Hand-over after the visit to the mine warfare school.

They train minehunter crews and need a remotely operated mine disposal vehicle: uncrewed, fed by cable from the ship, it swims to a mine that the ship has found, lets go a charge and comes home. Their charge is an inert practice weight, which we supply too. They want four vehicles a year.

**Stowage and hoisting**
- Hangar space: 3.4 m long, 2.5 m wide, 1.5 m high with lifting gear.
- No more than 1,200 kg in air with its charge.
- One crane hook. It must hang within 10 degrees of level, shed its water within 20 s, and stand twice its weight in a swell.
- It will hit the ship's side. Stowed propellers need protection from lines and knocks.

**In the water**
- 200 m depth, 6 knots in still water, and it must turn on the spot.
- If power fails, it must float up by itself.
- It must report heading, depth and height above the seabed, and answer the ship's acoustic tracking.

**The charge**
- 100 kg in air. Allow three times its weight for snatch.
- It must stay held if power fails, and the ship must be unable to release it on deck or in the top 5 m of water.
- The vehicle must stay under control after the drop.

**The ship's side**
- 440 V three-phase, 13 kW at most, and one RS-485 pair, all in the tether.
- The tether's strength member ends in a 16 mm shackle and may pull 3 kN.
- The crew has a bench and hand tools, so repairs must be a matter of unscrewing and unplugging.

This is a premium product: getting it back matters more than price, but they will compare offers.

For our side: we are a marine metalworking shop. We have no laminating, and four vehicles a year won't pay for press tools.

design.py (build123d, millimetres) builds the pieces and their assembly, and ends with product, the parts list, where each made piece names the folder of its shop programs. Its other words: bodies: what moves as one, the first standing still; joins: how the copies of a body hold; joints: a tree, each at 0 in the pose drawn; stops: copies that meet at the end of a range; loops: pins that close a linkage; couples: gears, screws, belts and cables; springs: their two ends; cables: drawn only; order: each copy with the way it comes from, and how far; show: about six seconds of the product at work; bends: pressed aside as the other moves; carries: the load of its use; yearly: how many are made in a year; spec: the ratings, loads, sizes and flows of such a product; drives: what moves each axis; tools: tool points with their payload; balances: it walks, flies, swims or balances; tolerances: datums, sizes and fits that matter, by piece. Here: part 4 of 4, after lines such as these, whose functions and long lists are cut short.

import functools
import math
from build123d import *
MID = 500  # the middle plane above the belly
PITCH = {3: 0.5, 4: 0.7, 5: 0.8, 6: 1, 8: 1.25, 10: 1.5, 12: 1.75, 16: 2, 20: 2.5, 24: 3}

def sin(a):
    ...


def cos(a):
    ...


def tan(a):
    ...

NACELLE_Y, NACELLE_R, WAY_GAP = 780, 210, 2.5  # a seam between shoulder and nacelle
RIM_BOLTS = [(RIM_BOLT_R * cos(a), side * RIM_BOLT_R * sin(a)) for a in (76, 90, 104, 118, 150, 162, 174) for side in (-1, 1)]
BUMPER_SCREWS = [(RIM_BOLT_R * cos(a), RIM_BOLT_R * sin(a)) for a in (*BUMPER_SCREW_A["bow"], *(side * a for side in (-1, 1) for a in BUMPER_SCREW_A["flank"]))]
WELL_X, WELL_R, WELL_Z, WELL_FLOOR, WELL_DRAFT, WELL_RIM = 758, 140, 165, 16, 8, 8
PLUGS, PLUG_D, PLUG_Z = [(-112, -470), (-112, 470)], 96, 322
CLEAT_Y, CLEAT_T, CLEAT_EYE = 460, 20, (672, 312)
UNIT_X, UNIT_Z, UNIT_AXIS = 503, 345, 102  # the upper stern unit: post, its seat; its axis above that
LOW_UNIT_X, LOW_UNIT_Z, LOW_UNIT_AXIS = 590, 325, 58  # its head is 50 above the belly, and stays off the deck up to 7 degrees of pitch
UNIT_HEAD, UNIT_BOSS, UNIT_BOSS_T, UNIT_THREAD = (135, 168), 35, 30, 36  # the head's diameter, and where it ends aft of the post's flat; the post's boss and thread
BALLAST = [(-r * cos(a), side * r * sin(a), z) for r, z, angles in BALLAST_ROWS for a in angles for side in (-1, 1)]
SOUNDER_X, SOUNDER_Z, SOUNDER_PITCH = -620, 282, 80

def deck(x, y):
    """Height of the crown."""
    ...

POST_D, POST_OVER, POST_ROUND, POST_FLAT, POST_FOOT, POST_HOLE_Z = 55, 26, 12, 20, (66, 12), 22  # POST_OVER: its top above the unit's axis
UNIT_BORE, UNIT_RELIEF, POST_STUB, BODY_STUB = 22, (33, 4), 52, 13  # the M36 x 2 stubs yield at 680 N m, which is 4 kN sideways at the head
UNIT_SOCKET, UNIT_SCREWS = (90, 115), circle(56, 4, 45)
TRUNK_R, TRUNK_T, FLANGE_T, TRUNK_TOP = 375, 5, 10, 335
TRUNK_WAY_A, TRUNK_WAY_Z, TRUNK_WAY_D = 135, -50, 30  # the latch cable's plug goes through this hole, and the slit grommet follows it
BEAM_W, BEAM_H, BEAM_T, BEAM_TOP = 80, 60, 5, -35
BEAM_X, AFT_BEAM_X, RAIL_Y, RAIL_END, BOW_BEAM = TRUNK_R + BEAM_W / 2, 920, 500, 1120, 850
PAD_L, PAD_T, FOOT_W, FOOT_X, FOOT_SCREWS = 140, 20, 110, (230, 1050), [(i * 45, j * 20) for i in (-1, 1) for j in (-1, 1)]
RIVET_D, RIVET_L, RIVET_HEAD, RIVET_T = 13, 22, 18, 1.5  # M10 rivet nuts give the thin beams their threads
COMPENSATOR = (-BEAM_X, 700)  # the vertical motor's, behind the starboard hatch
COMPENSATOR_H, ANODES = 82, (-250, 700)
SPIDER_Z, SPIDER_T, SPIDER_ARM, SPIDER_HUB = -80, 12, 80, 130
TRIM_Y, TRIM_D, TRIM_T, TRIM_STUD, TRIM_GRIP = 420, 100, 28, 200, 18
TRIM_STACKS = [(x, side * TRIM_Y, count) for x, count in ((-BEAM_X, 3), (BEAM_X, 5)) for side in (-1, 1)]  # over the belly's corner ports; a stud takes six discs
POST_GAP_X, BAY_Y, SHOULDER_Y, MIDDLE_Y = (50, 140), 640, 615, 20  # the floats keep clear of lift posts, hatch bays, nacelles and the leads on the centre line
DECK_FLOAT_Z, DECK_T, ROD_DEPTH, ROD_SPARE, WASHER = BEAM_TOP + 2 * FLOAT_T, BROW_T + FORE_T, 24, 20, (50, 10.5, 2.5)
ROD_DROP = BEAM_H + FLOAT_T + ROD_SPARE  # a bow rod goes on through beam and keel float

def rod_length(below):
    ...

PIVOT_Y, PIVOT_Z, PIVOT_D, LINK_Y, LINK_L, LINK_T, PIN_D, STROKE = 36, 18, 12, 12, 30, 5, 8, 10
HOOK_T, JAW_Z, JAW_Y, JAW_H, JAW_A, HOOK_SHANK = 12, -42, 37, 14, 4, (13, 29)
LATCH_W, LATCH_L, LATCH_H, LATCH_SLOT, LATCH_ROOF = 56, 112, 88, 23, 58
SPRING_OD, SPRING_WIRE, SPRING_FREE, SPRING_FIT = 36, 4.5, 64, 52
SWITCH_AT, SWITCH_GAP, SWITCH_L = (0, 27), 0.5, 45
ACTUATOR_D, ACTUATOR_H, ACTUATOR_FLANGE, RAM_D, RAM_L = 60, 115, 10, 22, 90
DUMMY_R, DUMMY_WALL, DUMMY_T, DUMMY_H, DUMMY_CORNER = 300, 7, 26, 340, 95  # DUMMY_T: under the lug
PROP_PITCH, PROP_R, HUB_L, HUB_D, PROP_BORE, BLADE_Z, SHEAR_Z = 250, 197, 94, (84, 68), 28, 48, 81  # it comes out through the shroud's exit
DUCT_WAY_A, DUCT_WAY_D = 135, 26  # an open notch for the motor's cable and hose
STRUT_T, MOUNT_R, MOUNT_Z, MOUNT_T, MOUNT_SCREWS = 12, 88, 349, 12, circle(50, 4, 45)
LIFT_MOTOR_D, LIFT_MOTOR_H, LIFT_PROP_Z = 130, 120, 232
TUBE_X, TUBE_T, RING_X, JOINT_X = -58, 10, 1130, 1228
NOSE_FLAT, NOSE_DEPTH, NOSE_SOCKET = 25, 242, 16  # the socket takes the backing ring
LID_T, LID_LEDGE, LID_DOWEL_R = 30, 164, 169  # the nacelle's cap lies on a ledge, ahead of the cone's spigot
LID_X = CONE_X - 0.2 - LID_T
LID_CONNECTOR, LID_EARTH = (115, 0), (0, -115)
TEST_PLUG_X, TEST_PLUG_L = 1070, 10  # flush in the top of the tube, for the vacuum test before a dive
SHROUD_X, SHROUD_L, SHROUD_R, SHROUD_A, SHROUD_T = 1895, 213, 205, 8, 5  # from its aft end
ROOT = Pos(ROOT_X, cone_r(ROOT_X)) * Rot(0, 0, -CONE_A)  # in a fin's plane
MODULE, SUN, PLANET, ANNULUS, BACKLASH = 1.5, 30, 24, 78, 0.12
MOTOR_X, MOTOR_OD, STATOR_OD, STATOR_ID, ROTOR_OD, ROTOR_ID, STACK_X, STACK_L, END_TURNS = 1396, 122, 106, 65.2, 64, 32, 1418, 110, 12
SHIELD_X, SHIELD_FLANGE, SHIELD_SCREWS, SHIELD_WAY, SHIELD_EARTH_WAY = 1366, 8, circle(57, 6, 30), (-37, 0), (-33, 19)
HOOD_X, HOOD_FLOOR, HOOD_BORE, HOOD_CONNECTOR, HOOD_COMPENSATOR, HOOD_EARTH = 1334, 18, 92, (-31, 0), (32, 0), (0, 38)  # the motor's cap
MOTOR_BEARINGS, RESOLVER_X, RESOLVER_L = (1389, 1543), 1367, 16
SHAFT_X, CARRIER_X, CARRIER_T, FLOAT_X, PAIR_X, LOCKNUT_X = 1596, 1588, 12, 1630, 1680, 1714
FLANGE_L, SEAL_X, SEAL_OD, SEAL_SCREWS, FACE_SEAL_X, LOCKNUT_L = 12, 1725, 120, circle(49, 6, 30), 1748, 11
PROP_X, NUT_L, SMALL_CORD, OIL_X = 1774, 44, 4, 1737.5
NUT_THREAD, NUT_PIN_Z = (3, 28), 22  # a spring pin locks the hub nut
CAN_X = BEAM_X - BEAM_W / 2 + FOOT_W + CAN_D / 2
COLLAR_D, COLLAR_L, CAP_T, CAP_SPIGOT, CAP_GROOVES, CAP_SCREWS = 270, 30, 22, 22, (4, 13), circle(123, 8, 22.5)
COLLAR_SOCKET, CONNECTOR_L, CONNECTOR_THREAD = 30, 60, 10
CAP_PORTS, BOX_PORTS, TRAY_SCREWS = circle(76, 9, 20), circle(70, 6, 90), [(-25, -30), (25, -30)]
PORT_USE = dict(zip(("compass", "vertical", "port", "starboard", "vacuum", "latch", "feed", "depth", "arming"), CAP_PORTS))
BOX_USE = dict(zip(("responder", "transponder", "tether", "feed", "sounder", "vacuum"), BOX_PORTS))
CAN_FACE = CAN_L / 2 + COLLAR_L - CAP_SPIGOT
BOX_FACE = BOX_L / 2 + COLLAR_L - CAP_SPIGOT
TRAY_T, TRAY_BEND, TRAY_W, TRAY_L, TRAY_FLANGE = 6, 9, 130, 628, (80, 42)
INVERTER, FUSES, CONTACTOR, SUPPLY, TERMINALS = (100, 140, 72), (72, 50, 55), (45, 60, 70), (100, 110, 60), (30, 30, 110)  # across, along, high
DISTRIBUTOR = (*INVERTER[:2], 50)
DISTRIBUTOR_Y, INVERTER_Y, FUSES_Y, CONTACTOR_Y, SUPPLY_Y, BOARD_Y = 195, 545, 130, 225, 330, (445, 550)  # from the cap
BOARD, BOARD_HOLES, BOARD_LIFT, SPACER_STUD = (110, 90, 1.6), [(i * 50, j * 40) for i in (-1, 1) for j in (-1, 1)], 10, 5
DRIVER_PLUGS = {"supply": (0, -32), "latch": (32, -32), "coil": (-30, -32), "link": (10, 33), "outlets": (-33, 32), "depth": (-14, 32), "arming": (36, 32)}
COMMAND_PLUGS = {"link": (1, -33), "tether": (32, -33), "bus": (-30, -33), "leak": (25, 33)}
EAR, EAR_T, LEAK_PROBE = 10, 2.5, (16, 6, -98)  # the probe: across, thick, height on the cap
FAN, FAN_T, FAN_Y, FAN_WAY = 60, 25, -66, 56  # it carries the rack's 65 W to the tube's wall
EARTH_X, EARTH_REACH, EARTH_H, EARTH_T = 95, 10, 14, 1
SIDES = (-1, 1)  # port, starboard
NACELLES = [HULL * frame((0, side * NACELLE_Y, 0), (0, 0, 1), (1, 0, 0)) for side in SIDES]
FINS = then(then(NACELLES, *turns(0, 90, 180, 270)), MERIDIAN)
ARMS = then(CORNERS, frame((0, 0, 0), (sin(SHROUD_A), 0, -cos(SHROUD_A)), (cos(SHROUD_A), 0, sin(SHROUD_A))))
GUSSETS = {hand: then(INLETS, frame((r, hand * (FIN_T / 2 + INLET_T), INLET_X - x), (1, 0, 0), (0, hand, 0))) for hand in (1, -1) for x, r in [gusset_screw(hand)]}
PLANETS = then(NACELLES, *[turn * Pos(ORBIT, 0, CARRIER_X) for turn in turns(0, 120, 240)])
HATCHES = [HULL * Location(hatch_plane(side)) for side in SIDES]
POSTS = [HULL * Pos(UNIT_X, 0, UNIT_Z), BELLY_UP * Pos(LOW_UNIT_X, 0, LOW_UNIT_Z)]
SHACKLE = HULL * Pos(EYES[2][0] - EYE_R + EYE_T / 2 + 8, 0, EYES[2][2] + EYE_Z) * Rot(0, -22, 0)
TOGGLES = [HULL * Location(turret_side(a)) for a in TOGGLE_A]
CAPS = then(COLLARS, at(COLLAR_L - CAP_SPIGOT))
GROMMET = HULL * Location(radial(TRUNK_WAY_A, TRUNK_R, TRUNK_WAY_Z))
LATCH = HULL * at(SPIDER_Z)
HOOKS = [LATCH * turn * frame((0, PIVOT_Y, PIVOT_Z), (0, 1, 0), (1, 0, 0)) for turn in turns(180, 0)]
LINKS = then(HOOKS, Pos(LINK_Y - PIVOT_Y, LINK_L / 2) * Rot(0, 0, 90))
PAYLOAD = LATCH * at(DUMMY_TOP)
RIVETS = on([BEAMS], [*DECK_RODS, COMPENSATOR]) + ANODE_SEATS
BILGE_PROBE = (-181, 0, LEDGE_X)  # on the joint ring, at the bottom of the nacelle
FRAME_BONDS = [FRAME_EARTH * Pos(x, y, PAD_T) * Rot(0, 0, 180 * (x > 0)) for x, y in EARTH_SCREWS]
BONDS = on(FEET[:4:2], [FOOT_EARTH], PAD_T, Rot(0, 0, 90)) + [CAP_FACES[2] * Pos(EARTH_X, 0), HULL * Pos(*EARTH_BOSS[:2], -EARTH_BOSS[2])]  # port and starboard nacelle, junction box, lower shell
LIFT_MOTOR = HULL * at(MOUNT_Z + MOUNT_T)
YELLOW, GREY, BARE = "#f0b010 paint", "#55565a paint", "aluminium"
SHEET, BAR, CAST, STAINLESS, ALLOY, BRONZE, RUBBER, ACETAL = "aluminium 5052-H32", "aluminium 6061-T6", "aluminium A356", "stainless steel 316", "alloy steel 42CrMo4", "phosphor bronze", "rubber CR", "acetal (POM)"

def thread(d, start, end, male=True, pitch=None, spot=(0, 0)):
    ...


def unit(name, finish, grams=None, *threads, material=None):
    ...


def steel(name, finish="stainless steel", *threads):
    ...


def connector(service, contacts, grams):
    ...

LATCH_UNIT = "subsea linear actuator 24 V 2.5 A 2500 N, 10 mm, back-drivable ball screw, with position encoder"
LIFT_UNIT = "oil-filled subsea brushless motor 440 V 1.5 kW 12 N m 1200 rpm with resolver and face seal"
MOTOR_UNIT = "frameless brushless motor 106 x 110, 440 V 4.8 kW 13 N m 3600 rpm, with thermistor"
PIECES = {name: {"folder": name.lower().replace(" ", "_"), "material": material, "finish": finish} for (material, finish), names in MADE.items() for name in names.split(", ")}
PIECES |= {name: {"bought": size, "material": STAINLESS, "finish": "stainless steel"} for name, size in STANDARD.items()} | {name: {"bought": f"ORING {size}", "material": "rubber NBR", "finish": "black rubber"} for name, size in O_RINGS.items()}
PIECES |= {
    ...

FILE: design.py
    "Responder": unit("potted acoustic responder 24 V 5 W, 300 m", YELLOW, 800),
    "Tether connector": unit("wet-mate tether connector 600 V 32 A, 4 power and 4 signal poles", YELLOW, 1100),
    "Unit post nut": steel("thin nut DIN 439 M36x2 A4", "stainless steel", thread(UNIT_THREAD, 0, 18, False, 2)),
    "Oil compensator": unit("oil pressure compensator 0.1 litre 0.5 bar", "black plastic", 450, thread(10, 0, -RIVET_L - RIVET_T)),
    "Oil plug": unit("oil filling coupling M10x1, 316, with check valve and sealed cap", "stainless steel", 45, thread(10, 0, -8.5, pitch=1), material=STAINLESS),
    "Oil plug seal": steel("bonded seal M10, 10.7 x 16 x 1.5, 316 with a nitrile lip"),
    "Anode": unit("zinc disc anode 48 x 24", "zinc", material="zinc"),
    "Ballast weight": unit("lead ballast weight 120 x 100", "dark grey paint", 12600),
    "Trim weight": unit("lead trim disc 100 x 28", "dark grey paint", 2450),
    "Trim stud": steel(f"stud bolt DIN 976 M12 x {TRIM_STUD}", "stainless steel", thread(12, 0, TRIM_STUD)),
    **{f"{name} tie rod": steel(f"stud bolt DIN 976 M10 x {rod_length(below)}", "stainless steel", thread(10, 0, rod_length(below))) for name, below in (("Deck", ROD_DEPTH), ("Long", ROD_DROP))},
    "Dummy filling": unit("two-part epoxy pouring resin filled with hollow glass spheres (syntactic foam), 385 kg/m3, rated for 600 m", "#d8d2c0 plastic", 31300),
    "Float washer": steel("repair washer A4 10.5 x 50 x 2.5"),
    "Rivet nut": steel("rivet nut M10 A4, flat head, grip 4 to 6", "stainless steel", thread(10, -10, -RIVET_L, False)),
    "Altitude sounder": unit("potted echo sounder 200 kHz 24 V 2 W, 300 m", "black plastic", 250),
    "Latch actuator": unit(LATCH_UNIT, "black plastic", 1400),
    "Latch actuator ram": unit(LATCH_UNIT, "stainless steel", 250, thread(12, 0, 22, False)),
    "Latch position switch": unit("subsea inductive proximity switch M8x1 x 45, flush, 24 V, range 1.5 on steel and 1.05 on 316", "stainless steel", 14, thread(8, 0, SWITCH_L, pitch=1)),
    "Switch nut": steel("thin nut DIN 439 M8x1 A4", "stainless steel", thread(8, 0, 4, False, 1)),
    "Payload buffer": unit("conical rubber buffer 40 x 62 with M10 stud", "black rubber", 110, thread(10, 0, -SPIDER_T), material=RUBBER),
    "Vertical motor": unit(LIFT_UNIT, "black paint", 9000, *[thread(8, 0, 16, False, spot=spot) for spot in MOUNT_SCREWS]),
    "Vertical motor shaft": unit(LIFT_UNIT, "stainless steel", 720),
    "Shear pin": unit("ISO2338 6x60", "bronze", material=BRONZE),
    "Hub nut pin": steel("spring pin ISO 8752 3x50 A2"),
    "Vacuum plug": steel("screw plug DIN 908 M20x1.5 A4 with bonded seal", "stainless steel", thread(20, 0, -14, pitch=1.5)),
    "Nacelle test plug": steel("taper screw plug DIN 906 M20x1.5 A4, with thread sealant", "stainless steel", thread(20, 0, -TEST_PLUG_L, pitch=1.5)),
    "Face seal seat": unit("mechanical face seal 32 mm, ceramic on carbon", "white plastic", 40),
    "Face seal head": unit("mechanical face seal 32 mm, ceramic on carbon", "stainless steel", 80),
    "Thrust bearing outer ring": unit("angular contact ball bearing 7207 35x72x17", "steel", 190),
    "Thrust bearing inner ring": unit("angular contact ball bearing 7207 35x72x17", "steel", 95),
    "Floating bearing outer ring": unit("ball bearing 6007 35x62x14", "steel", 100),
    "Floating bearing inner ring": unit("ball bearing 6007 35x62x14", "steel", 55),
    "Motor bearing outer ring": unit("ball bearing 6205 25x52x15", "steel", 85),
    "Motor bearing inner ring": unit("ball bearing 6205 25x52x15", "steel", 45),
    "Bearing wave spring": unit("wave spring washer 44x51, 3.5 free, 200 N", "steel", material="spring steel"),  # drawn flat at its fitted height
    "Shaft locknut": unit("self-locking nut GUK M35x1.5", "steel", 70, thread(35, 0, LOCKNUT_L, False, 1.5)),
    "Carrier key": unit("parallel key DIN 6885 8x7x22", "steel", material="steel C45"),
    "Sun key": unit("parallel key DIN 6885 6x6x18", "steel", material="steel C45"),
    "Carrier circlip": unit("circlip DIN 471 30x1.5", "blackened steel", material="spring steel"),
    "Sun circlip": unit("circlip DIN 471 20x1.2", "blackened steel", material="spring steel"),
    "Needle bearing": unit("drawn cup needle bearing HK1216 12x18x16", "steel", 13),
    "Planet thrust washer": unit("thrust washer AS1226 12x26x1", "steel", 3),
    "Motor stator": unit(MOTOR_UNIT, "copper", 4300),
    "Motor rotor": unit(MOTOR_UNIT, "steel", 2000),
    "Resolver stator": unit("frameless resolver size 21", "copper", 150),
    "Resolver rotor": unit("frameless resolver size 21", "steel", 45),
    **{f"{service.title()} {end} connector": connector(service, f"4 power {kind} 600 V {amps} A and 8 signal {kind}", grams)  # the live half has the sockets
       for service, amps, grams in (("feed", 32, 280), ("nacelle", 25, 230), ("motor", 20, 200)) for end, kind in (("outlet", "sockets"), ("inlet", "pins"))},
    "Latch connector": connector("latch", "6 sockets 60 V 5 A", 150),
    "Sensor connector": connector("sensor", "4 sockets 60 V 2 A, plug 30 long", 110),
    "Tether gland": unit("compression cable gland M20x1.5, 316, for an 11 cable, with bend relief, 300 m", "stainless steel", 130, thread(20, 0, -CONNECTOR_THREAD, pitch=1.5)),
    "Arming switch": unit("pressure switch M20x1.5, closes at 1 bar, proof 40 bar, 24 V 1 A", "stainless steel", 120, thread(20, 0, -CONNECTOR_THREAD, pitch=1.5)),
    "Distribution block": unit("terminal rail, 16 power poles 690 V 32 A and 24 signal poles", "grey plastic", 420),
    "Depth gauge": unit("pressure depth sensor 30 bar 4-20 mA M20x1.5", "stainless steel", 120, thread(20, 0, -CONNECTOR_THREAD, pitch=1.5)),
    "Terminal block": unit("terminal block, 4 power poles 690 V 32 A and, behind a partition, 8 signal poles", "grey plastic", 60),
    "Motor inverter": unit("cold-plate servo inverter 440 V 12 A, 24 A peak, resolver, thermistor and analogue inputs, RS-485", "black plastic", 1400),
    "Fuse block": unit("fuse holder with 3 x 25 A and 2 x 2 A fuses, earth and data terminals, 690 V", "white plastic", 220),
    "Contactor": unit("contactor 3 poles 440 V 32 A, coil 24 V 5 W", "grey plastic", 380),
    "Power supply": unit("power supply 440 V to 24 V 10 A", "aluminium", 850),
    "Fan": unit("axial fan 60 x 25, 24 V 4 W", "black plastic", 90),
    "Earth terminal": unit("ring terminal M5 for 2.5 mm2, bent 90 degrees", "tinned copper", 3),
    "Board spacer": unit("hex spacer M3x10 male-female", "brass", 2, thread(3, 0, -SPACER_STUD), thread(3, BOARD_LIFT, BOARD_LIFT - 7, False)),
}
PIECES["Cover clip"]["flexible"] = True
for name, threads in {  # lug, posts and unit bodies go in with thread lock too
    "Deck plug": [thread(24, -14, -4, pitch=2)], "Trim pad": [thread(12, 0, PAD_T, False)],
    **{name: [thread(UNIT_THREAD, -POST_STUB, -UNIT_RELIEF[1], pitch=2), {**thread(UNIT_THREAD, 0, 0, False, 2), "from": [POST_FLAT, 0, axis], "to": [POST_FLAT - 15, 0, axis]}]
       for name, axis in (("Unit post", UNIT_AXIS), ("Lower unit post", LOW_UNIT_AXIS))},
    "Unit body": [thread(UNIT_THREAD, -BODY_STUB, -UNIT_RELIEF[1], pitch=2)], "Payload lug": [thread(20, -DUMMY_T, -4, pitch=1.5)], "Dummy payload": [thread(20, DUMMY_H, DUMMY_H - DUMMY_T, False, 1.5)], "Hub nut": [thread(12, 0, NUT_THREAD[1] + 3, False)],
    "Upper shell": [thread(24, PLUG_Z, PLUG_Z - 14, False, 2, spot) for spot in PLUGS], "Propeller shaft": [thread(12, *(PROP_X + HUB_L + z - SHAFT_X for z in NUT_THREAD))],
}.items():
    PIECES[name]["threads"] = threads


def each(name, count, start=1):
    return [f"{name}-{k}" for k in range(start, start + count)]


def of(side, *items):
    """One nacelle's copies; an item is a name, or a name and how many each nacelle has."""
    counted = [(item, 1) if isinstance(item, str) else item for item in items]
    return [copy for name, count in counted for copy in each(name, count, side * count + 1)]


def join(kind, firsts, seconds):
    """Each of the first copies to its share of the second."""
    firsts, seconds = ([c] if isinstance(c, str) else c for c in (firsts, seconds))
    return [[a, seconds[k * len(seconds) // len(firsts)], kind] for k, a in enumerate(firsts)]


def point(place, *spot):
    return [round(v, 3) for v in (place * Pos(*spot) if spot else place).position]


def way(place, *vector):
    return [round(v, 5) for v in (place * Pos(*vector)).position - place.position]


def put(names, toward=None, travel=None, **more):
    return {"put": [names] if isinstance(names, str) else names, **({"from": list(toward), "travel": travel} if toward else {}), **more}


def group(name, *steps):
    return {"group": name, "steps": list(steps)}


def one_by_one(names, places, vector, travel):
    return [put(name, way(place, *vector), travel) for name, place in zip(names, places)]


AFT, FORE, ABOVE, BELOW, STARBOARD, PORT = (1, 0, 0), (-1, 0, 0), (0, 0, 1), (0, 0, -1), (0, 1, 0), (0, -1, 0)
NAMES = ("port", "starboard")
RATIO = 1 + ANNULUS / SUN
POST_NAMES = ["Unit post-1", "Lower unit post-1"]
RIVETED = [("Rail", 1), ("Rail", 1), ("Cross beam", 1), ("Rail", 2), ("Rail", 2), ("Cross beam", 1), ("Bow beam", 1), ("Rail", 1), ("Rail", 1), ("Rail", 2), ("Rail", 2)]
BODIES, JOINTS, COUPLES, DRIVES = {"hull": ["Lower shell-1"]}, [], [], []
JOINS = [  # welds are TIG; the neoprene is buffed and bonded with two-part polychloroprene cement, the floats with epoxy, the motor's and resolver's rings with retaining compound
    *join("weld", ["Keel flange-1", "Top flange-1", "Latch spider-1", "Bow beam-1", "Cross beam-1"], "Trunk-1"),
    *[[rail, beam, "weld"] for rail in each("Rail", 2) for beam in ("Bow beam-1", "Cross beam-1", "Cross beam-2")],
    *join("weld", each("Lift post", 2), each("Rail", 2)), *join("weld", each("Lift pad", 2), each("Lift post", 2)),
    *join("weld", each("Foot pad", 4), each("Rail", 2)), *join("weld", each("Foot pad", 2, 5), "Bow beam-1"), *join("weld", ["Foot pad-7", "Earth pad-1"], "Cross beam-1"), *join("weld", each("Trim pad", 4), ["Bow beam-1", "Cross beam-1"]),
    *join("weld", each("Foot", 4), each("Nacelle tube", 2)), *join("weld", each("Foot", 2, 5), "Electronics tube-1"), ["Foot-7", "Junction tube-1", "weld"],
    *join("weld", each("Foot rib", 4), each("Nacelle tube", 2)), *join("weld", each("Foot rib", 4), each("Foot", 4)),
    *join("weld", each("Nacelle nose", 2), each("Nacelle tube", 2)), *join("weld", each("Joint ring", 2), each("Nacelle tube", 2)), *join("weld", each("Backing ring", 2), each("Nacelle tube", 2)),
    *join("weld", each("Root angle", 16)[::2], each("Tail cone", 2)), *join("weld", each("Fin", 8), each("Shroud", 2)),
    *join("weld", each("Cover spoke", 8), each("Tail plate", 2)), *join("weld", each("Cover arm", 8), each("Cover spoke", 8)),
    *join("weld", each("Motor strut", 3), "Duct-1"), *join("weld", each("Motor strut", 3), "Motor mount-1"),
    *join("weld", each("Housing collar", 4), ["Electronics tube-1", "Junction tube-1"]),
    ["Duct seal-1", "Duct-1", "glue"], *join("glue", each("Line holder", 2), "Upper shell-1"),
    *join("press", ["Port bridle sleeve-1", "Starboard bridle sleeve-1"], "Bridle-1"),  # the rigger shrinks them on
    *join("glue", each("Nose float", 2), each("Keel float", 2)), *[pair for end in ("Fore", "Aft") for pair in join("glue", each(f"{end} crown float", 2), each(f"{end} float", 2))], ["Dummy filling-1", "Dummy payload-1", "glue"],
    *join("press", each("Rim dowel", 2), "Lower shell-1"), *join("press", each("Post dowel", 2), POST_NAMES), *join("press", each("Nacelle cap dowel", 2), each("Nacelle cap", 2)),
    *join("glue", each("Leak probe", 4), ["Electronics cap-1", "Junction cap-1", *each("Joint ring", 2)]),
    *join("crimp", each("Rivet nut", len(RIVETS)), [f"{name}-{k}" for name, k in RIVETED]),
    ["Port hatch facing-1", "Port hatch-1", "glue"], ["Starboard hatch facing-1", "Starboard hatch-1", "glue"], *join("glue", each("Fin guard", 2), ["Fin-2", "Fin-8"]),
    ["Latch sleeve-1", "Latch body-1", "press"], *join("press", each("Hook pivot", 2), "Latch body-1"),
    *[[pin, link, "press"] for side in (0, 1) for pin in of(side, ("Link pin", 2)) for link in of(side, ("Latch link", 2))],
    *join("press", each("Shear pin", 3), ["Vertical propeller-1", "Port propeller-1", "Starboard propeller-1"]), *join("press", each("Hub nut pin", 2), each("Propeller shaft", 2)), *join("press", each("Cone dowel", 2), each("Tail cone", 2)),
    *join("press", each("Face seal seat", 2), each("Seal cover", 2)), *join("press", each("Face seal head", 2), each("Propeller shaft", 2)),  # they grip by rubber that is drawn at its fitted size
    *join("press", each("Thrust bearing inner ring", 4), each("Propeller shaft", 2)), *join("press", each("Floating bearing inner ring", 2), each("Propeller shaft", 2)),
    *join("press", each("Motor bearing inner ring", 4), each("Rotor shaft", 2)), *join("press", each("Planet pin", 6), each("Planet carrier", 2)), *join("press", each("Needle bearing", 6), each("Planet gear", 6)),
    *join("glue", each("Motor stator", 2), each("Motor housing", 2)), *join("glue", each("Motor rotor", 2), each("Rotor shaft", 2)),
    *join("glue", each("Resolver stator", 2), each("End shield", 2)), *join("glue", each("Resolver rotor", 2), each("Rotor shaft", 2)),
    *join("snap", each("Carrier circlip", 2), each("Propeller shaft", 2)), *join("snap", each("Sun circlip", 2), each("Rotor shaft", 2)),
]
for i, side in enumerate(NAMES):
    prop, rotor, cover, hook, link = (f"{side} {name}" for name in ("propeller", "rotor", "tail cover", "hook", "links"))
    centre = point(NACELLES[i], 0, 0, PAIR_X)
    BODIES[prop] = [f"{side.title()} propeller-1", f"Shear pin-{i + 2}", *of(i, "Propeller shaft", "Hub nut", "Hub nut pin", "Face seal head", ("Thrust bearing inner ring", 2), "Shaft locknut", "Floating bearing inner ring",
                    "Planet carrier", "Carrier key", "Carrier circlip", ("Planet pin", 3), ("Planet thrust washer", 3))]
    BODIES[rotor] = of(i, "Rotor shaft", "Motor rotor", ("Motor bearing inner ring", 2), "Resolver rotor", "Sun gear", "Sun key", "Sun circlip")
    BODIES[cover] = of(i, "Tail plate", ("Cover spoke", 4), ("Cover arm", 4), ("Cover clip", 4), ("Clip screw", 8))
    BODIES[hook], BODIES[link] = of(i, "Latch hook"), of(i, ("Latch link", 2), ("Link pin", 2))
    JOINTS += [{"name": prop, "type": "hinge", "on": "hull", "moves": prop, "at": centre, "axis": list(AFT)},
               {"name": rotor, "type": "hinge", "on": "hull", "moves": rotor, "at": point(NACELLES[i], 0, 0, STACK_X), "axis": list(AFT)},
               {"name": cover, "type": "slide", "on": "hull", "moves": cover, "at": point(NACELLES[i], 0, 0, SHROUD_X), "axis": list(AFT), "range": [0, 300], "comes_out": True,
                "holds_by": [f"Cover clip-{4 * i + 1}", f"Shroud-{i + 1}"]},
               {"name": hook, "type": "hinge", "on": "hull", "moves": hook, "at": point(HOOKS[i]), "axis": way(HOOKS[i], 0, 0, 1), "range": [0, 25]},
               {"name": link, "type": "hinge", "on": "latch rod", "moves": link, "at": point(LINKS[i], LINK_L / 2, 0, 0), "axis": way(HOOKS[i], 0, 0, 1), "range": [0, 5]}]  # the rod's stops end both within a degree of these
    for k in range(3):
        planet, n = f"{side} planet {k + 1}", 3 * i + k
        BODIES[planet] = [f"Planet gear-{n + 1}", f"Needle bearing-{n + 1}"]
        JOINTS.append({"name": planet, "type": "hinge", "on": prop, "moves": planet, "at": point(PLANETS[n], 0, 0, -9), "axis": list(AFT)})
        COUPLES.append({"follows": planet, "drive": prop, "ratio": -ANNULUS / PLANET, "between": [f"Planet gear-{n + 1}", f"Ring gear-{i + 1}"], "planet": True})
    COUPLES.append({"follows": rotor, "drive": prop, "ratio": RATIO, "between": [f"Sun gear-{i + 1}", f"Planet gear-{3 * i + 1}"], "planet": True})
    DRIVES.append({"joint": prop, "by": of(i, "Motor stator", "Motor rotor"), "rated": 45, "peak": 90, "speed": 6000, "brake": False})
INLET_COVERS = [(f"{hand} inlet cover-{k + 1}", f"Inlet cover screw-{n + k + 1}", GUSSETS[sign][k], k) for hand, sign, n in (("Right", 1, 0), ("Left", -1, 4)) for k in range(4)]
for cover, fastener, seat, k in INLET_COVERS:
    slide, turn = (name.lower().replace("-", " ") for name in (cover, fastener))
    BODIES[slide], BODIES[turn] = [cover], [fastener]
    JOINTS += [{"name": turn, "type": "screw", "on": "hull", "moves": turn, "at": point(seat), "axis": way(seat, 0, 0, 1), "pitch": PITCH[6], "range": [0, 2520], "comes_out": True},
               {"name": slide, "type": "slide", "on": "hull", "moves": slide, "at": point(seat), "axis": way(seat, 1, 0, 0), "range": [0, 250], "after": {turn: 360},
                "comes_out": True, "holds_by": [cover, f"Fin-{2 * k + 1}"]}]  # the screw clamps its gusset to the fin
BODIES |= {"vertical propeller": ["Vertical propeller-1", "Vertical motor shaft-1", "Shear pin-1"], "latch rod": ["Latch rod-1", "Spring collar-1", "Latch actuator ram-1"], "payload": ["Dummy payload-1", "Dummy filling-1", "Payload lug-1"],
           "shackle": ["Shackle-1", "Shackle pin-1"]}
JOINTS = [{"name": "vertical propeller", "type": "hinge", "on": "hull", "moves": "vertical propeller", "at": point(LIFT_MOTOR), "axis": list(ABOVE)},
          {"name": "latch", "type": "slide", "on": "hull", "moves": "latch rod", "at": point(LATCH, 0, 0, LATCH_H), "axis": list(BELOW), "range": [0, STROKE]},
          {"name": "payload drop", "type": "slide", "on": "hull", "moves": "payload", "at": point(PAYLOAD), "axis": list(BELOW), "range": [0, 420], "after": {"latch": STROKE}, "comes_out": True,
           "holds_by": ["Latch hook-1", "Payload lug-1"]},
          {"name": "shackle", "type": "hinge", "on": "hull", "moves": "shackle", "at": point(SHACKLE), "axis": list(STARBOARD), "slack": True}, *JOINTS]
DRIVES += [{"joint": "vertical propeller", "by": ["Vertical motor-1", "Vertical motor shaft-1"], "rated": 12, "peak": 24, "speed": 7200, "brake": False},
           {"joint": "latch", "by": ["Latch actuator-1", "Latch actuator ram-1"], "rated": 2500, "peak": 2500, "speed": 10, "brake": False}]


def nacelle_order(i):
    side, fins, inboard = NAMES[i], range(4 * i, 4 * i + 4), (0, -SIDES[i], 0)
    mine = lambda *items: of(i, *items)
    fore_ring, aft_ring = ([f"Motor bearing {ring} ring-{2 * i + k}" for ring in ("inner", "outer")] for k in (1, 2))
    motor_seal, tail_seal = mine(("Gear case O-ring", 2))
    return [
        group(f"{side} shaft", put(mine("Propeller shaft")), put(mine("Floating bearing inner ring", "Floating bearing outer ring"), FORE, 60),
              *[put([f"Thrust bearing {ring} ring-{2 * i + k}" for ring in ("inner", "outer")], AFT, 220) for k in (1, 2)], put(mine("Shaft locknut"), AFT, 190), put(mine("Carrier key"), ABOVE, 20)),
        group(f"{side} seal cover", put(mine("Seal cover")), put(mine("Seal cover O-ring"), FORE, 20), put(mine("Oil plug seal"), ABOVE, 20), put(mine("Oil plug"), ABOVE, 20)),
        group(f"{side} carrier", put(mine("Planet carrier")), put(mine(("Planet thrust washer", 3)), FORE, 20),
              *[step for n in range(3 * i + 1, 3 * i + 4) for step in (group(f"planet {n}", put(f"Planet gear-{n}"), put(f"Needle bearing-{n}", FORE, 20)), put(f"@planet {n}", FORE, 20))],
              put(mine(("Planet pin", 3)), FORE, 40)),
        group(f"{side} rotor", put(mine("Rotor shaft")), put(mine("Motor rotor"), FORE, 170), put(fore_ring, FORE, 45), put(aft_ring, AFT, 55)),
        group(f"{side} end shield", put(mine("End shield")), put(mine("End shield O-ring"), AFT, 15), put(mine("Motor cap O-ring"), FORE, 30)),
        group(f"{side} motor cap", put(mine("Motor cap")), put(f"Earth terminal-{5 + i}", AFT, 50), put(f"Earth screw-{5 + i}", AFT, 50)),
        group(f"{side} motor", put(mine("Motor housing")), put(motor_seal, AFT, 15), put(mine("Motor stator"), FORE, 150), put(f"@{side} rotor", FORE, 200), put(mine("Bearing wave spring"), FORE, 30),
              put(f"@{side} end shield", FORE, 45), put(mine("Resolver stator"), FORE, 25), put(mine("Resolver rotor"), FORE, 25), put(f"@{side} motor cap", FORE, 30), put(mine(("End shield screw", 6)), FORE, 70),
              put(mine("Sun key"), ABOVE, 20), put(mine("Sun gear"), AFT, 35), put(mine("Sun circlip"), AFT, 10)),
        group(f"{side} drive", put(mine("Tail housing")), put(tail_seal, FORE, 15), put(f"@{side} shaft", AFT, 140),
              put(f"@{side} seal cover", AFT, 190), put(mine(("Seal cover screw", 6)), AFT, 40), put(mine("Face seal seat", "Face seal head"), AFT, 150),
              put(f"@{side} carrier", FORE, 50), put(mine("Carrier circlip"), FORE, 40), put(mine("Ring gear"), FORE, 40), put(f"@{side} motor", FORE, 40), put(mine(("Gear case screw", 6)), FORE, 65),
              put(mine("Motor inlet connector"), FORE, 20), put(f"Oil compensator-{2 + i}", FORE, 30)),
        group(f"{side} cap", put(mine("Nacelle cap")), *[put(ring, FORE, 30) for ring in mine(("Nacelle cap O-ring", 2))[::-1]], put(f"Motor outlet connector-{2 + i}", AFT, 20),
              put([*mine("Nacelle cap dowel"), f"Motor inverter-{2 + i}", f"Earth terminal-{3 + i}"], FORE, 20), put([*mine(("Inverter screw", 2)), f"Earth screw-{3 + i}"], FORE, 90)),
        group(f"{side} shroud", put(mine("Shroud")), *[put(f"Fin-{k + 1}", way(FINS[k], 0, 1, 0), 150) for k in fins]),
        group(f"{side} tail", put(mine("Tail cone")), *[put(f"Root angle-{2 * k + 1}", way(FINS[k] * ROOT, 0, 1, 0), 40) for k in fins], put(mine("Cone dowel"), FORE, 40),
              put(f"@{side} drive", AFT, 450), put(mine(("Tail housing screw", 8)), AFT, 35)),
        group(f"{side} nacelle", put(mine("Nacelle tube")), put(mine("Backing ring"), FORE, 30), put(mine("Nacelle nose"), FORE, 30), put(mine("Joint ring"), AFT, 20), put(mine(("Foot", 2)), inboard, 20), put(mine(("Foot rib", 2)), inboard, 120),
              put(mine("Nacelle inlet connector"), FORE, 20), put(mine("Nacelle test plug"), ABOVE, 20), put(f"Leak probe-{3 + i}", path=[[-10, 0, 0], [0, 0, 100], [150, 0, 0]]), put(f"@{side} cap", AFT, 140),
              put(f"@{side} tail", AFT, 70), put(mine("Lower band"), BELOW, 220), put(mine("Upper band"), ABOVE, 220), put(mine(("Band screw", 4)), ABOVE, 100)),
    ]


def tail_order(i):
    side, fins = NAMES[i], range(4 * i, 4 * i + 4)
    bolts = [(each("Fin screw", 4, 4 * k + 1), each("Fin nut", 4, 4 * k + 1), k) for k in fins]
    return [
        put(f"@{side} shroud", AFT, 500),
        *[step for screws, nuts, k in bolts for step in (put(f"Root angle-{2 * k + 2}", way(FINS[k], 0, 0, -1), 40), put(screws, way(FINS[k], 0, 0, 1), 30), put(nuts, way(FINS[k], 0, 0, -1), 15))],
        put(of(i, "Fin guard"), (0, SIDES[i], 0), 160), put(f"{side.title()} propeller-1", AFT, 130), put(f"Shear pin-{i + 2}", path=[[0, 0, 75], [60, 0, 0]]),
        put(of(i, "Hub nut"), AFT, 35), put(of(i, "Hub nut pin"), path=[[0, 0, 65], [30, 0, 0]]),
        *[step for cover, fastener, seat, k in INLET_COVERS if k // 2 == i for step in (put(cover, way(seat, 1, 0, 0), 250), put(fastener, way(seat, 0, 0, 1), 20))],
        group(f"{side} tail cover", put(of(i, "Tail plate")), put(of(i, ("Cover spoke", 4)), AFT, 20), *[put(f"Cover arm-{k + 1}", way(ARMS[k], 0, 0, 1), 30) for k in fins],
              *[put(name, way(ARMS[k], 0, 0, 1), 30) for k in fins for name in (f"Cover clip-{k + 1}", each("Clip screw", 2, 2 * k + 1))]),
        put(f"@{side} tail cover", AFT, 260),
    ]


def cap_steps(k, name):
    return [put(name), *[put(f"Cap O-ring-{2 * k + n}", way(CAPS[k], 0, 0, -1), 30) for n in (2, 1)]]


def close_cap(k, name, travel):
    return [put(name, way(CAPS[k], 0, 0, 1), travel), put(each("Cap screw", 8, 8 * k + 1), way(CAPS[k], 0, 0, 1), 45)]


ORDER = [
    group("frame", put("Trunk-1"), put("Latch spider-1", BELOW, 400), put("Keel flange-1", BELOW, 20), put("Bow beam-1", FORE, 20), put("Cross beam-1", AFT, 20), put(each("Rail", 2), ABOVE, 80),
          put("Cross beam-2", ABOVE, 80), put(each("Lift post", 2), ABOVE, 20), put(each("Lift pad", 2), ABOVE, 20), put([*each("Foot pad", 7), "Earth pad-1"], ABOVE, 400), put(each("Trim pad", 4), BELOW, 20), put("Top flange-1", ABOVE, 20)),
    *nacelle_order(0), *nacelle_order(1),
    group("linkage", put("Latch rod-1"), put(["Link pin-2", "Link pin-4"], AFT, 30), put(["Latch link-1", "Latch link-4"], FORE, 20), put(["Link pin-1", "Link pin-3"], AFT, 30),
          put(each("Latch hook", 2), AFT, 30), put(["Latch link-2", "Latch link-3"], AFT, 20)),
    group("latch", put("Latch body-1"), put("Latch sleeve-1", ABOVE, 40), put("@linkage", BELOW, 170), put(each("Hook spacer", 2), PORT, 40), put(each("Hook spacer", 2, 3), STARBOARD, 40),
          put(each("Hook pivot", 2), AFT, 60), put("Latch spring-1", ABOVE, 80), put("Spring collar-1", ABOVE, 40), put(each("Latch pillar", 2), ABOVE, 100),
          put("Latch position switch-1", ABOVE, 130), put("Switch nut-1", path=[[0, 0, 20], [40, 0, 0]]),
          put(["Latch actuator-1", "Latch actuator ram-1"], ABOVE, 50), put(each("Actuator screw", 2), ABOVE, 130)),
    group("thruster", put("Duct-1"), put(each("Motor strut", 3), ABOVE, 20), put("Motor mount-1", ABOVE, 40), put("Duct seal-1", ABOVE, 170), put(["Vertical motor-1", "Vertical motor shaft-1"], ABOVE, 150),
          put(each("Vertical motor screw", 4), BELOW, 35), put("Vertical propeller-1", BELOW, 70), put("Shear pin-1", path=[[70, 0, 0], [0, -50, 0], [0, 0, -90]])),
    group("rack", *cap_steps(0, "Electronics cap-1"), put(["Feed inlet connector-1", *each("Nacelle outlet connector", 2), "Motor outlet connector-1", "Latch connector-1", "Sensor connector-1"], STARBOARD, 25),
          put(["Depth gauge-1", "Arming switch-1", "Vacuum plug-1"], STARBOARD, 25), put(["Rack tray-1", "Leak probe-1", "Earth terminal-1"], PORT, 20), put([*each("Rack screw with thread lock", 2), "Earth screw-1"], PORT, 20),
          put(["Motor inverter-1", "Distribution block-1"], ABOVE, 20), put(each("Rack unit screw", 4), ABOVE, 20), put(["Fuse block-1", "Contactor-1", "Power supply-1", *each("Board spacer", 8)], BELOW, 20),
          put(each("Rack unit screw", 6, 5), BELOW, 20), put(["Driver board-1", "Command board-1"], BELOW, 20), put(each("Board screw", 8), BELOW, 20),
          group("shoe", put("Rack shoe-1"), put("Fan-1", STARBOARD, 20), put(each("Fan screw", 4), STARBOARD, 50), put(each("Fan nut", 4), PORT, 15)), put("@shoe", PORT, 60), put(each("Rack unit screw", 2, 11), ABOVE, 20)),
    group("junction", *cap_steps(2, "Junction cap-1"), put(["Tether gland-1", "Feed outlet connector-1", *each("Sensor connector", 3, 2), "Vacuum plug-2"], STARBOARD, 25),
          put(["Terminal block-1", "Leak probe-2", "Earth terminal-2"], PORT, 20), put([*each("Rack screw with thread lock", 2, 3), "Earth screw-2"], PORT, 130)),
    group("blank cap 1", *cap_steps(1, "Blank cap-1")), group("blank cap 2", *cap_steps(3, "Blank cap-2")),
    group("electronics housing", put("Electronics tube-1"), put("Housing collar-1", STARBOARD, 40), put("Housing collar-2", PORT, 40), put(each("Foot", 2, 5), AFT, 20), *close_cap(0, "@rack", 680), *close_cap(1, "@blank cap 1", 30)),
    group("junction box", put("Junction tube-1"), put("Housing collar-3", STARBOARD, 40), put("Housing collar-4", PORT, 40), put("Foot-7", FORE, 20), *close_cap(2, "@junction", 150), *close_cap(3, "@blank cap 2", 30)),
    *[group(f"stern unit {k + 1}", put(POST_NAMES[k]), put(f"Post dowel-{k + 1}", way(POSTS[k], 0, 0, -1), 60), put(f"Unit body-{k + 1}", AFT, 20), put(insert, AFT, 60), put(f"Unit cap-{k + 1}", AFT, 60), put(of(k, ("Unit cap screw", 4)), AFT, 30))
      for k, insert in enumerate(("Responder-1", "Tether connector-1"))],
    group("deck", put("Upper shell-1"), put(["Compass-1", "Transponder-1"], ABOVE, 280), put(each("Sensor screw", 4), ABOVE, 280), put(each("Dome", 2), ABOVE, 260), *[put(each(f"Dome {name}", 6), ABOVE, 280) for name in ("sleeve", "washer", "screw")],
          put("@stern unit 1", ABOVE, 60), put("Unit post nut-1", BELOW, 30), put(each("Line holder", 2), AFT, 20)),
    *[group(f"lower floats {k}", put(f"Keel float-{k}"), put(f"Nose float-{k}", ABOVE, 20)) for k in (1, 2)],
    group("chassis", put("@frame"), *one_by_one(each("Rivet nut", len(RIVETS)), RIVETS, ABOVE, 30), put("Trunk grommet-1", way(GROMMET, 0, 0, 1), 12), put("@latch", ABOVE, 480), put(each("Latch screw", 4), BELOW, 35), put(each("Payload buffer", 4), BELOW, 20),
          put(each("Anode", 2), STARBOARD, 20), put(each("Anode screw", 2), STARBOARD, 50), put(each("Anode", 2, 3), PORT, 20), put(each("Anode screw", 2, 3), PORT, 50), put("Oil compensator-1", ABOVE, 30),
          put(each("Trim stud", 4), BELOW, 30), put(each("Foot shim", 6), ABOVE, 400), put("Foot shim-7", path=[[20, 0, 0], [0, 0, 400]]),
          put("@port nacelle", PORT, 200), put("@starboard nacelle", STARBOARD, 200), put(["@electronics housing"], ABOVE, 260), put(["@junction box"], ABOVE, 260), put(each("Foot screw", 28), ABOVE, 45),
          *[step for name in ("terminal", "screw") for step in (put(each(f"Earth {name}", 6, 7), ABOVE, 30), put(f"Earth {name}-13", STARBOARD, 30))],
          put([*each("Deck tie rod", 6), *each("Long tie rod", 4)], ABOVE, 450), put(each("Bow float", 2), ABOVE, 400), put(each("Bow float", 2, 3), ABOVE, 320), put(each("Float nut", 4), ABOVE, 230),
          put(each("Float washer", 4), ABOVE, 230), put(each("Brow float", 2), ABOVE, 230), put([*each("Fore float", 2), *each("Aft float", 2)], ABOVE, 230), put(each("Float washer", 10, 5), ABOVE, 230), put(each("Float nut", 10, 5), ABOVE, 230),
          put([*each("Fore crown float", 2), *each("Aft crown float", 2)], ABOVE, 150),
          *[put(f"@lower floats {k}", BELOW, 120) for k in (1, 2)], put(each("Float washer", 4, 15), BELOW, 30), put(each("Float nut", 4, 15), BELOW, 30)),
    put("Lower shell-1"), put("@stern unit 2", BELOW, 60), put("Unit post nut-2", ABOVE, 30), put([*each("Ballast weight", len(BALLAST)), "Altitude sounder-1", *each("Rim dowel", 2), "Earth terminal-14"], ABOVE, 30),
    put(each("Ballast washer", len(BALLAST)), ABOVE, 30), put(each("Ballast screw", len(BALLAST)), ABOVE, 130), put([*each("Sounder screw", 2), "Earth screw-14"], ABOVE, 25), put("@chassis", ABOVE, 520), put(each("Keel screw", 8), ABOVE, 900),
    put("@thruster", ABOVE, 140), put(each("Duct screw with thread lock", 6), ABOVE, 25), put(each("Lift shim", 2), ABOVE, 20), put("@deck", ABOVE, 520), put(each("Rim screw", len(RIM_BOLTS)), ABOVE, 35), put("Stern screw-1", ABOVE, 130), put(each("Stern screw", 2, 2), BELOW, 130),
    put("Bow bumper-1", FORE, 120), put("Port flank bumper-1", PORT, 120), put("Starboard flank bumper-1", STARBOARD, 120),
    *[put(each(f"Bumper {name}", len(BUMPER_SCREWS)), BELOW, 110) for name in ("sleeve", "washer", "screw")],
    *[step for i, side in enumerate(NAMES) for out in [way(HATCHES[i], 0, 0, 1)] for step in (put(f"{side.title()} hatch-1", out, 130), put(f"{side.title()} hatch facing-1", out, 100), put(of(i, ("Hatch screw", 3)), out, 130))],
    put([*each("Deck plug", 2), *each("Lifting clevis", 2)], ABOVE, 200), put(each("Clevis screw", 4), ABOVE, 160),
    put("Turret-1", ABOVE, 170), put(each("Wing screw", 3), ABOVE, 25),
    *[put(name, way(place, 0, 0, 1), 45) for k, place in enumerate(TOGGLES) for name in (f"Turret latch-{k + 1}", each("Turret latch screw with thread lock", 2, 2 * k + 1))],
    put(["Bridle-1", "Port bridle sleeve-1", "Starboard bridle sleeve-1"], ABOVE, 120), put(each("Bridle bolt", 2), AFT, 110), put(each("Bridle nut", 2), FORE, 40),
    put(each("Eye bolt", 3), ABOVE, 200), put("Shackle-1", ABOVE, 80), put("Shackle pin-1", PORT, 80), *tail_order(0), *tail_order(1),

    *[put(disc, BELOW, 240) for disc in each("Trim weight", sum(count for *_, count in TRIM_STACKS))], put(each("Trim washer", 4), BELOW, 200), put(each("Trim nut", 4), BELOW, 200),
    group("dummy", put("Dummy payload-1"), put("Dummy filling-1", in_place="poured")),
    put("Payload lug-1", path=[[150, 0, 0], [0, 0, -420]]), put(each("Lug guide", 4), BELOW, 420), put(each("Lug guide screw with thread lock", 4), BELOW, 420), put("@dummy", BELOW, 420),
]


def cable(d, *corners, finish="black rubber", bend=3.5):
    """Straight runs between corners in the hull's frame, joined by bends of so many diameters."""
    corners, r = [Vector(c) + Vector(0, 0, MID) for c in corners], bend * d
    runs = [(b - a).normalized() for a, b in zip(corners, corners[1:])]
    marks = [(corners[0], runs[0])]
    for corner, into, out in zip(corners[1:], runs, runs[1:]):
        half = into.get_angle(out) / 2
        marks += [(corner - into * r * tan(half), into), (corner + (out - into).normalized() * r * (1 / cos(half) - 1), (into + out).normalized()), (corner + out * r * tan(half), out)]
    return {"d": d, "finish": finish, "through": [["hull", [round(v, 2) for v in spot], [round(v, 4) for v in run]] for spot, run in [*marks, (corners[-1], runs[-1])]]}


def rack(across, along, up):
    """A point in the electronics housing, from the middle of its cap."""
    return (-CAN_X - across, CAN_FACE - along, up)


def gland(use, along):
    return rack(PORT_USE[use][0], along, PORT_USE[use][1])


def inboard(use, along=25):
    """A connector's leads in the electronics housing, up to their first corner."""
    return [gland(use, CONNECTOR_THREAD - CAP_SPIGOT - CAP_T), gland(use, along)]


def outboard(use, reach=44):
    """The cable at a plug of the electronics housing, up to its first corner."""
    return [gland(use, -CAP_SPIGOT - CAP_T - CONNECTOR_L - more) for more in (0, reach)]


def plug(board, name, drop):
    """The mouth of a board's plug, and a corner under it."""
    x, y = (DRIVER_PLUGS, COMMAND_PLUGS)[board][name]
    return [rack(-x, BOARD_Y[board] + y, z) for z in (-BOARD_LIFT - BOARD[2] - (15.5 if name in ("tether", "bus") else 10), -drop)]


def junction(use, reach):
    """From a corner outside the junction box to a plug."""
    u, w = BOX_USE[use]
    return [(CAN_X - u, BOX_FACE + CAP_SPIGOT + CAP_T + CONNECTOR_L + more, w) for more in (reach, 0)]


def in_junction(k):
    """From a connector to the terminal block."""
    (u, w), deep = BOX_PORTS[k], BOX_FACE - 50 - 12 * k
    near = TERMINALS[0] / 2 / max(abs(u), abs(w))
    return [(CAN_X - u, BOX_FACE + CAP_SPIGOT + CAP_T - CONNECTOR_THREAD, w), (CAN_X - u, deep, w), (CAN_X - near * u, deep, near * w)]


def past_trunk(z):
    """From bow to stern under the frame, inboard of the trim weights."""
    return [(-330, 300, z), (-150, 400, z), (150, 400, z), (330, 300, z)]


def on_axis(azimuth, r, z):
    return (r * cos(azimuth), r * sin(azimuth), z)


def to_vertical_motor(aside, low, high):
    """Up beside the trunk, and through the notch in the duct's rim."""
    return [on_axis(DUCT_WAY_A + aside, r, z) for r, z in ((TRUNK_R + 14, low), (TRUNK_R + 14, high), (LIFT_MOTOR_D / 2, high))]


def bond(start, end, *corners):
    """An earth lead between two ring terminals."""
    def barrel(place):
        return [(place * Pos(-EARTH_REACH, 0, EARTH_H + more)).position - Vector(0, 0, MID) for more in (0, 28)]

    return cable(4, *barrel(start), *corners, *barrel(end)[::-1], finish=EARTH)


def to_nacelle(side):
    """Along the lane ahead of the bow beam to the plug on a nacelle's nose."""
    y = side * NACELLE_Y
    return [(LANE_X, side * 470, LANE_Z), (LANE_X, side * (BAY_Y + 20), LANE_Z), (LANE_X, y, 0), (TUBE_X - NOSE_DEPTH - TUBE_T - CONNECTOR_L, y, 0)]


def in_nacelle(side):
    """The loops let the tail be drawn 300 aft and unplugged, and the cap be lifted out with its inverter."""
    def run(d, *corners, **more):
        return cable(d, *[(x, side * NACELLE_Y + across, up) for x, across, up in corners], **more)

    nose, inverter, high, low = TUBE_X - NOSE_DEPTH, LID_X - INVERTER[2], LID_CONNECTOR[0], HOOD_CONNECTOR[0]
    floor, (up, across) = HOOD_X + HOOD_FLOOR, SHIELD_EARTH_WAY
    return [run(10, (nose, 0, 0), (nose + 100, 0, 0), (0, 0, -150), (850, -40, -150), (850, -40, 140), (500, 0, 140), (500, 40, 0), (inverter, 20, 0)),
            run(10, (1125, 0, INVERTER[0] / 2), (1125, 0, high), (LID_X + LID_T - CONNECTOR_THREAD, 0, high)),
            run(12, (LID_X + LID_T + CONNECTOR_L, 0, high), (1325, 0, high), (1335, 130, 30), (1228, 110, -80), (1228, 0, low), (HOOD_X - CONNECTOR_L, 0, low)),
            *[run(d, (HOOD_X + CONNECTOR_THREAD, 0, up), (x, 0, up)) for d, up, x in ((8, SHIELD_WAY[0], STACK_X - END_TURNS), (3, low + 8, RESOLVER_X))],
            *[run(3, (x, *spot), (floor + deep, *spot), (floor + deep, 1.5 - HOOD_EARTH[1], -EARTH_REACH - 2.5), finish=EARTH)  # from the connector, and from the stator's core
              for x, spot, deep in ((HOOD_X + CONNECTOR_THREAD, (-6, low), 7), (STACK_X - END_TURNS, (-across, up), 11))],
            run(3, (BILGE_PROBE[2] - LEAK_PROBE[1], 0, BILGE_PROBE[0]), (900, 0, BILGE_PROBE[0]), (900, -20, -30), (inverter, -20, -30)),
            run(4, (LID_X - EARTH_H, -LID_EARTH[1], -EARTH_REACH), (1125, -LID_EARTH[1], -EARTH_REACH), (1125, INVERTER[1] / 2, -EARTH_REACH), finish=EARTH)]


def unit_lead(x, z, off):
    """From a stern unit's insert, round the corner in its post, into the hull. It is drawn through the body, then through the post, before the two are screwed together."""
    axis = z + math.copysign(off, z)
    return [(x + POST_FLAT + UNIT_SOCKET[1], 0, axis), (x - off, 0, axis)]


def deck_line(x, up):
    half = [(CLEAT_EYE[0], CLEAT_Y + 12, CLEAT_EYE[1] + up), (CLEAT_EYE[0], CLEAT_Y - 45, CLEAT_EYE[1] + up), (x - 165, 330, deck(x - 165, 330) + 6), (x - 50, 220, deck(x - 50, 220) + 4), (x, 80, deck(x, 80) + 4)]
    return cable(4, *half, *[(x, -y, z) for x, y, z in half[::-1]])


LANE_X, LANE_Z, HOSE_Z = -472, BEAM_TOP - BEAM_H / 2, BEAM_TOP + RIVET_T + COMPENSATOR_H
HOSE, EARTH = "clear", "#7ab520 plastic"  # oil: PA12 tube 6 x 1.5; earth: green and yellow, 2.5 mm2
# Rails: 440 V three-phase and earth, 18 A, from the ship's earth-fault trip through tether connector, junction box and 25 A fuses; the contactor feeds the distribution block, and that the three inverters.
#   24 V, 10 A from the power supply (two 2 A fuses of its own, ahead of the contactor), behind a 7 A fuse; 5 V, 0.5 A from the driver board's converter.
#   Drawn from the 24 V: latch 2.9 A, three inverters' controls 1.2, sensors 0.55, contactor, relay, fan and boards 0.55: 5.2 A, and 9.5 A for half a second when one outlet is shorted.
#   Each outlet that goes into the sea (J5: compass, junction box, port and starboard nacelle) has a 0.75 A PTC of its own behind 4.7 ohm, which keeps a short to 4.7 A and leaves 21.5 V at full load; the rack's inverter has a PTC.
# Earth: the fourth core of each power cable ends on a screw of its own in each cap that has connectors, the two motor caps too, where the stator's earth lead joins it.
#   Leads from the junction cap bond the frame, both nacelle tubes and the lower shell; their terminals are sealed with sealant once tight.
#   Terminal seats, threads, the seats of screw heads and the flanges of drives, bands and shells are masked, so the screws carry the earth on to housings, cones and deck.
# Plugs: each service has its own size. The 16 plugs of the sensors pass the 20 holes of the wells and the 22 bores of the upper unit, and the latch's 22 plug the trunk's 30 hole.
#   The tether connector's lead has no plug: its bare end is drawn through the lower unit and a gland, and ends on the junction box's terminals.
# Main motors, 8 A and 16 A at peak: an inverter on each nacelle's cap. One hybrid cable brings it 440 V, 24 V and the bus; another takes phases, resolver and thermistor to the motor. The nacelle's leak probe is on its analogue input.
# Vertical motor, 2.5 A and 5 A at peak, and its resolver: the rack's inverter, one hybrid cable. No drive has a brake. Fan, 0.2 A: straight from the power supply.
# Latch actuator, 24 V 2.5 A, with its encoder and the position switch: driver board J2, from a bridge that reverses, limits to 2.9 A and eases to a holding current at the encoder's end of stroke.
#   The bridge has power only through the arming relay, which needs a command of its own and the arming switch at J7 (10 m of water). On deck the latch is worked by a loading lead on its plug.
# Contactor coil: J3. Depth gauge: J6. Compass, sounder, responder and transponder: 24 V from J5 and the RS-485 bus, both by the distribution block;
#   the compass by a cable of its own, the other three by four signal cores of the feed cable and the junction box's terminals.
# Command board: RS-485 from the tether, and the bus through the rack's inverter to the distribution block; at J4 the rack's leak probe, and in parallel that of the junction box, by two cores of the feed cable.
# The latch counts as shut only when switch and encoder agree.
# The stop button is on the ship's console and cuts the 440 V; without commands for 0.5 s contactor and arming relay drop out, and the spring shuts the latch.
# The tether's strength member is shackled to the tow lug, on the thrust line, which takes the pull of up to 3 kN; a slack tail goes on to the connector.
# Tether, cable ties and the plugs at the bought units are left out
CABLES = [
    cable(11, *unit_lead(LOW_UNIT_X, -LOW_UNIT_Z - LOW_UNIT_AXIS, 5), (LOW_UNIT_X - 5, 0, -200), (CAN_X - BOX_USE["tether"][0], 310, -190), *junction("tether", 78), bend=3.1),  # tether's lead
    cable(12, *outboard("feed"), (-540, 476, -165), (-500, 315, -165), *past_trunk(-165), (CAN_X, 300, -165), *junction("feed", 68)),  # feed, data and the sensors' cores
    cable(10, *inboard("feed"), rack(0, 85, -35), rack(0, FUSES_Y - FUSES[1] / 2, -35)),
    *[cable(d, *in_junction(k)) for k, d in enumerate((6, 6, 10, 10, 6))],
    cable(3, *[(CAN_X - u, BOX_FACE - along, w) for u, along, w in ((0, LEAK_PROBE[1], LEAK_PROBE[2]), (0, 26, LEAK_PROBE[2]), (30, 26, -60), (8, 26, -TERMINALS[1] / 2))]),  # the junction box's leak probe
    cable(12, *outboard("starboard"), *to_nacelle(1)), cable(12, *outboard("port"), (LANE_X, 470, 85), (LANE_X, -470, 85), *to_nacelle(-1)), *in_nacelle(1), *in_nacelle(-1),
    *[cable(d, *inboard(use), rack(u, 100, 30), rack(u, DISTRIBUTOR_Y - DISTRIBUTOR[1] / 2, 30)) for d, use, u in ((10, "starboard", -30), (10, "port", 0), (6, "compass", 35))],
    cable(10, *inboard("vertical"), rack(62, 90, 74), rack(62, 430, 74), rack(86, 500, 35), rack(86, 560, 35), rack(INVERTER[0] / 2, 560, 35)),
    cable(10, *outboard("vertical"), (-570, 476, 118), (-440, 476, 118), (-440, 295, 105), *to_vertical_motor(0.6, 85, 435)),
    cable(8, *plug(0, "latch", 61), rack(-58, 370, -61), *inboard("latch", 60)[::-1]),
    cable(8, *outboard("latch", 30), (-490, 462, -120), (-490, 330, -120), on_axis(TRUNK_WAY_A, 490, -120), on_axis(TRUNK_WAY_A, 420, TRUNK_WAY_Z), on_axis(TRUNK_WAY_A, 110, TRUNK_WAY_Z),
          on_axis(TRUNK_WAY_A, 110, 170), on_axis(TRUNK_WAY_A, ACTUATOR_D / 2, 170)),  # latch actuator
    cable(4, *[(x, SWITCH_AT[1], SPIDER_Z + LATCH_ROOF + SWITCH_GAP + SWITCH_L + up) for x, up in ((0, 0), (0, 16), (80, 16))], (80, 0, 170), (ACTUATOR_D / 2, 0, 170)),  # position switch
    cable(6, *outboard("compass", 24), (-710, 450, 105), (-715, 60, 105), (-WELL_X, 0, 105), (-WELL_X, 0, WELL_Z - 20)),
    cable(6, (SOUNDER_X, 0, 50 - SOUNDER_Z), (SOUNDER_X, 0, -190), *past_trunk(-190), (CAN_X - BOX_USE["sounder"][0], 262, -190), *junction("sounder", 30)),  # sounder
    cable(6, *unit_lead(UNIT_X, UNIT_Z + UNIT_AXIS, 2), (UNIT_X - 2, 0, 115), (505, 265, 115), *junction("responder", 30)),  # responder
    cable(6, (WELL_X, 0, WELL_Z - 20), (WELL_X, 0, 100), (WELL_X, 265, 100), *junction("transponder", 30)),  # transponder
    cable(6, *plug(0, "outlets", 66), rack(74, 420, -60), rack(76, 250, -40), rack(76, 250, 30), rack(DISTRIBUTOR[0] / 2, 250, 30)),
    cable(5, rack(-FUSES[0] / 2, 145, -20), rack(-76, 145, -20), rack(-76, 145, 30), rack(-DISTRIBUTOR[0] / 2, 145, 30)),  # the sensors' cores
    cable(8, rack(0, FUSES_Y + FUSES[1] / 2, -28), rack(0, CONTACTOR_Y - CONTACTOR[1] / 2, -28)),
    cable(5, rack(28, FUSES_Y + FUSES[1] / 2, -15), rack(28, SUPPLY_Y - SUPPLY[1] / 2, -15)),
    cable(8, rack(CONTACTOR[0] / 2, 210, -40), rack(82, 210, -40), rack(82, 210, 25), rack(DISTRIBUTOR[0] / 2, 210, 25)),
    *[cable(d, rack(u, DISTRIBUTOR_Y + DISTRIBUTOR[1] / 2, 35), rack(u, INVERTER_Y - INVERTER[1] / 2, 35)) for d, u in ((8, 20), (5, -20))],  # mains and bus
    cable(5, *plug(0, "supply", 41), rack(0, SUPPLY_Y + SUPPLY[1] / 2, -41)),
    cable(5, *plug(0, "coil", 65), rack(5, 285, -65), rack(5, CONTACTOR_Y + CONTACTOR[1] / 2, -65)),
    cable(5, *plug(0, "link", 42), *plug(1, "link", 42)[::-1]),
    cable(5, *plug(1, "tether", 82), rack(-15, FUSES_Y, -82), rack(-15, FUSES_Y, -FUSES[2])),
    cable(5, *plug(1, "bus", 48), *[rack(u, BOARD_Y[1] + COMMAND_PLUGS["bus"][1], z) for u, z in ((74, -48), (74, 18), (INVERTER[0] / 2, 18))]),
    cable(3, *[rack(u, along, -45) for u, along in ((-FAN / 2, TRAY_L - FAN_T / 2), (-70, TRAY_L - FAN_T / 2), (-70, 400))], rack(-70, SUPPLY_Y, -22), rack(-SUPPLY[0] / 2, SUPPLY_Y - 20, -22)),  # fan
    cable(4, rack(EARTH_X - EARTH_REACH, EARTH_H, 0), rack(EARTH_X - EARTH_REACH, 70, 0), rack(75, 115, -30), rack(FUSES[0] / 2, 115, -30), finish=EARTH),
    cable(4, *[(CAN_X - u, BOX_FACE - along, 0) for u, along in ((EARTH_X - EARTH_REACH, EARTH_H), (EARTH_X - EARTH_REACH, 36), (TERMINALS[0] / 2, 36))], finish=EARTH),
    bond(FRAME_BONDS[0], BONDS[0], (BEAM_X - 25, -380, 45)), bond(FRAME_BONDS[1], BONDS[1]), bond(FRAME_BONDS[2], BONDS[2], (520, 330, 20)), bond(FRAME_BONDS[3], BONDS[3], (500, 410, 27), (520, 400, -200)),
    cable(3, *plug(1, "leak", 88), rack(-28, FUSES_Y, -88), rack(-22, FUSES_Y, -FUSES[2])),
    cable(3, *plug(1, "leak", 96), rack(-25, 70, -96), rack(0, 35, LEAK_PROBE[2]), rack(0, LEAK_PROBE[1], LEAK_PROBE[2])),
    cable(4, *plug(0, "depth", 92), rack(20, 110, -92), *inboard("depth")[::-1]), cable(4, *plug(0, "arming", 78), rack(45, 300, -84), *inboard("arming", 60)[::-1]),
    cable(6, (*COMPENSATOR, HOSE_Z), (*COMPENSATOR, 100), (-290, 655, 100), (-232, 577, 100), (150, 577, 100), *[on_axis(a, TRUNK_R + 17, 100) for a in (68, 90, 112)], *to_vertical_motor(-0.8, 100, 458), finish=HOSE),
    deck_line(920, 3), deck_line(930, -3),
    cable(4, (CLEAT_EYE[0] - 40, CLEAT_Y - CLEAT_T / 2 - 2, deck(CLEAT_EYE[0] - 40, CLEAT_Y) + 10), (580, 250, deck(580, 250) + 6), (UNIT_X + 10, 110, deck(UNIT_X, 110) + 8), (UNIT_X, POST_D / 2, UNIT_Z + 30)),
]

product = {
    "name": "Remotely operated underwater mine disposal vehicle S-4",
    "yearly": 4,
    "pieces": PIECES,
    "bodies": BODIES,
    "joins": JOINS,
    "joints": JOINTS,
    "stops": [{"joint": "latch", "at": 0, "between": ["Latch rod-1", "Latch sleeve-1"]}, {"joint": "latch", "at": STROKE, "between": ["Spring collar-1", "Latch sleeve-1"]}],
    "loops": [{"between": [f"{side} links", f"{side} hook"], "at": point(LINKS[i], -LINK_L / 2, 0, 0), "axis": list(AFT)} for i, side in enumerate(NAMES)],
    "couples": COUPLES,
    "drives": DRIVES,
    "springs": [{"copy": "Latch spring-1", "from": ["hull", point(LATCH, 0, 0, LATCH_H)], "to": ["latch rod", point(LATCH, 0, 0, LATCH_H + SPRING_FIT)]}],
    "bends": [[clip, shroud] for clip, shroud, _ in join("", each("Cover clip", 8), each("Shroud", 2))],
    "cables": CABLES,
    "tools": [{"on": "Latch body-1", "at": point(LATCH, 0, 0, JAW_Z), "payload_kg": 100}],
    "tolerances": {"together": [["Upper shell", "Lower shell"], ["Upper shell", "Lift pad"]]},
    "balances": True,
    "order": ORDER,
    "show": [{"move": {"port tail cover": 300, "starboard tail cover": 300}, "seconds": 0.6},
             *[{"move": {joint["name"]: to for joint in JOINTS if "inlet" in joint["name"] and joint["type"] == kind}, "seconds": 0.4} for kind, to in (("screw", 360), ("slide", 250))],
             {"move": {"port propeller": -720, "starboard propeller": 720, "vertical propeller": 720}, "seconds": 2, "steady": True},
             {"move": {"latch": STROKE}, "seconds": 1}, {"move": {"payload drop": 420}, "seconds": 1},
             {"move": {"port propeller": 0, "starboard propeller": 0, "vertical propeller": 0}, "seconds": 1.5, "steady": True}],
    "carries": [{"on": ["Latch hook-1", "Latch hook-2"], "newtons": 3000}],
    "spec": {"size": [3030, 2220, None], "grams": 1000000, "depth_m": 200, "volts": 440, "watts": 13000, "use": "outdoor, wet"},
}
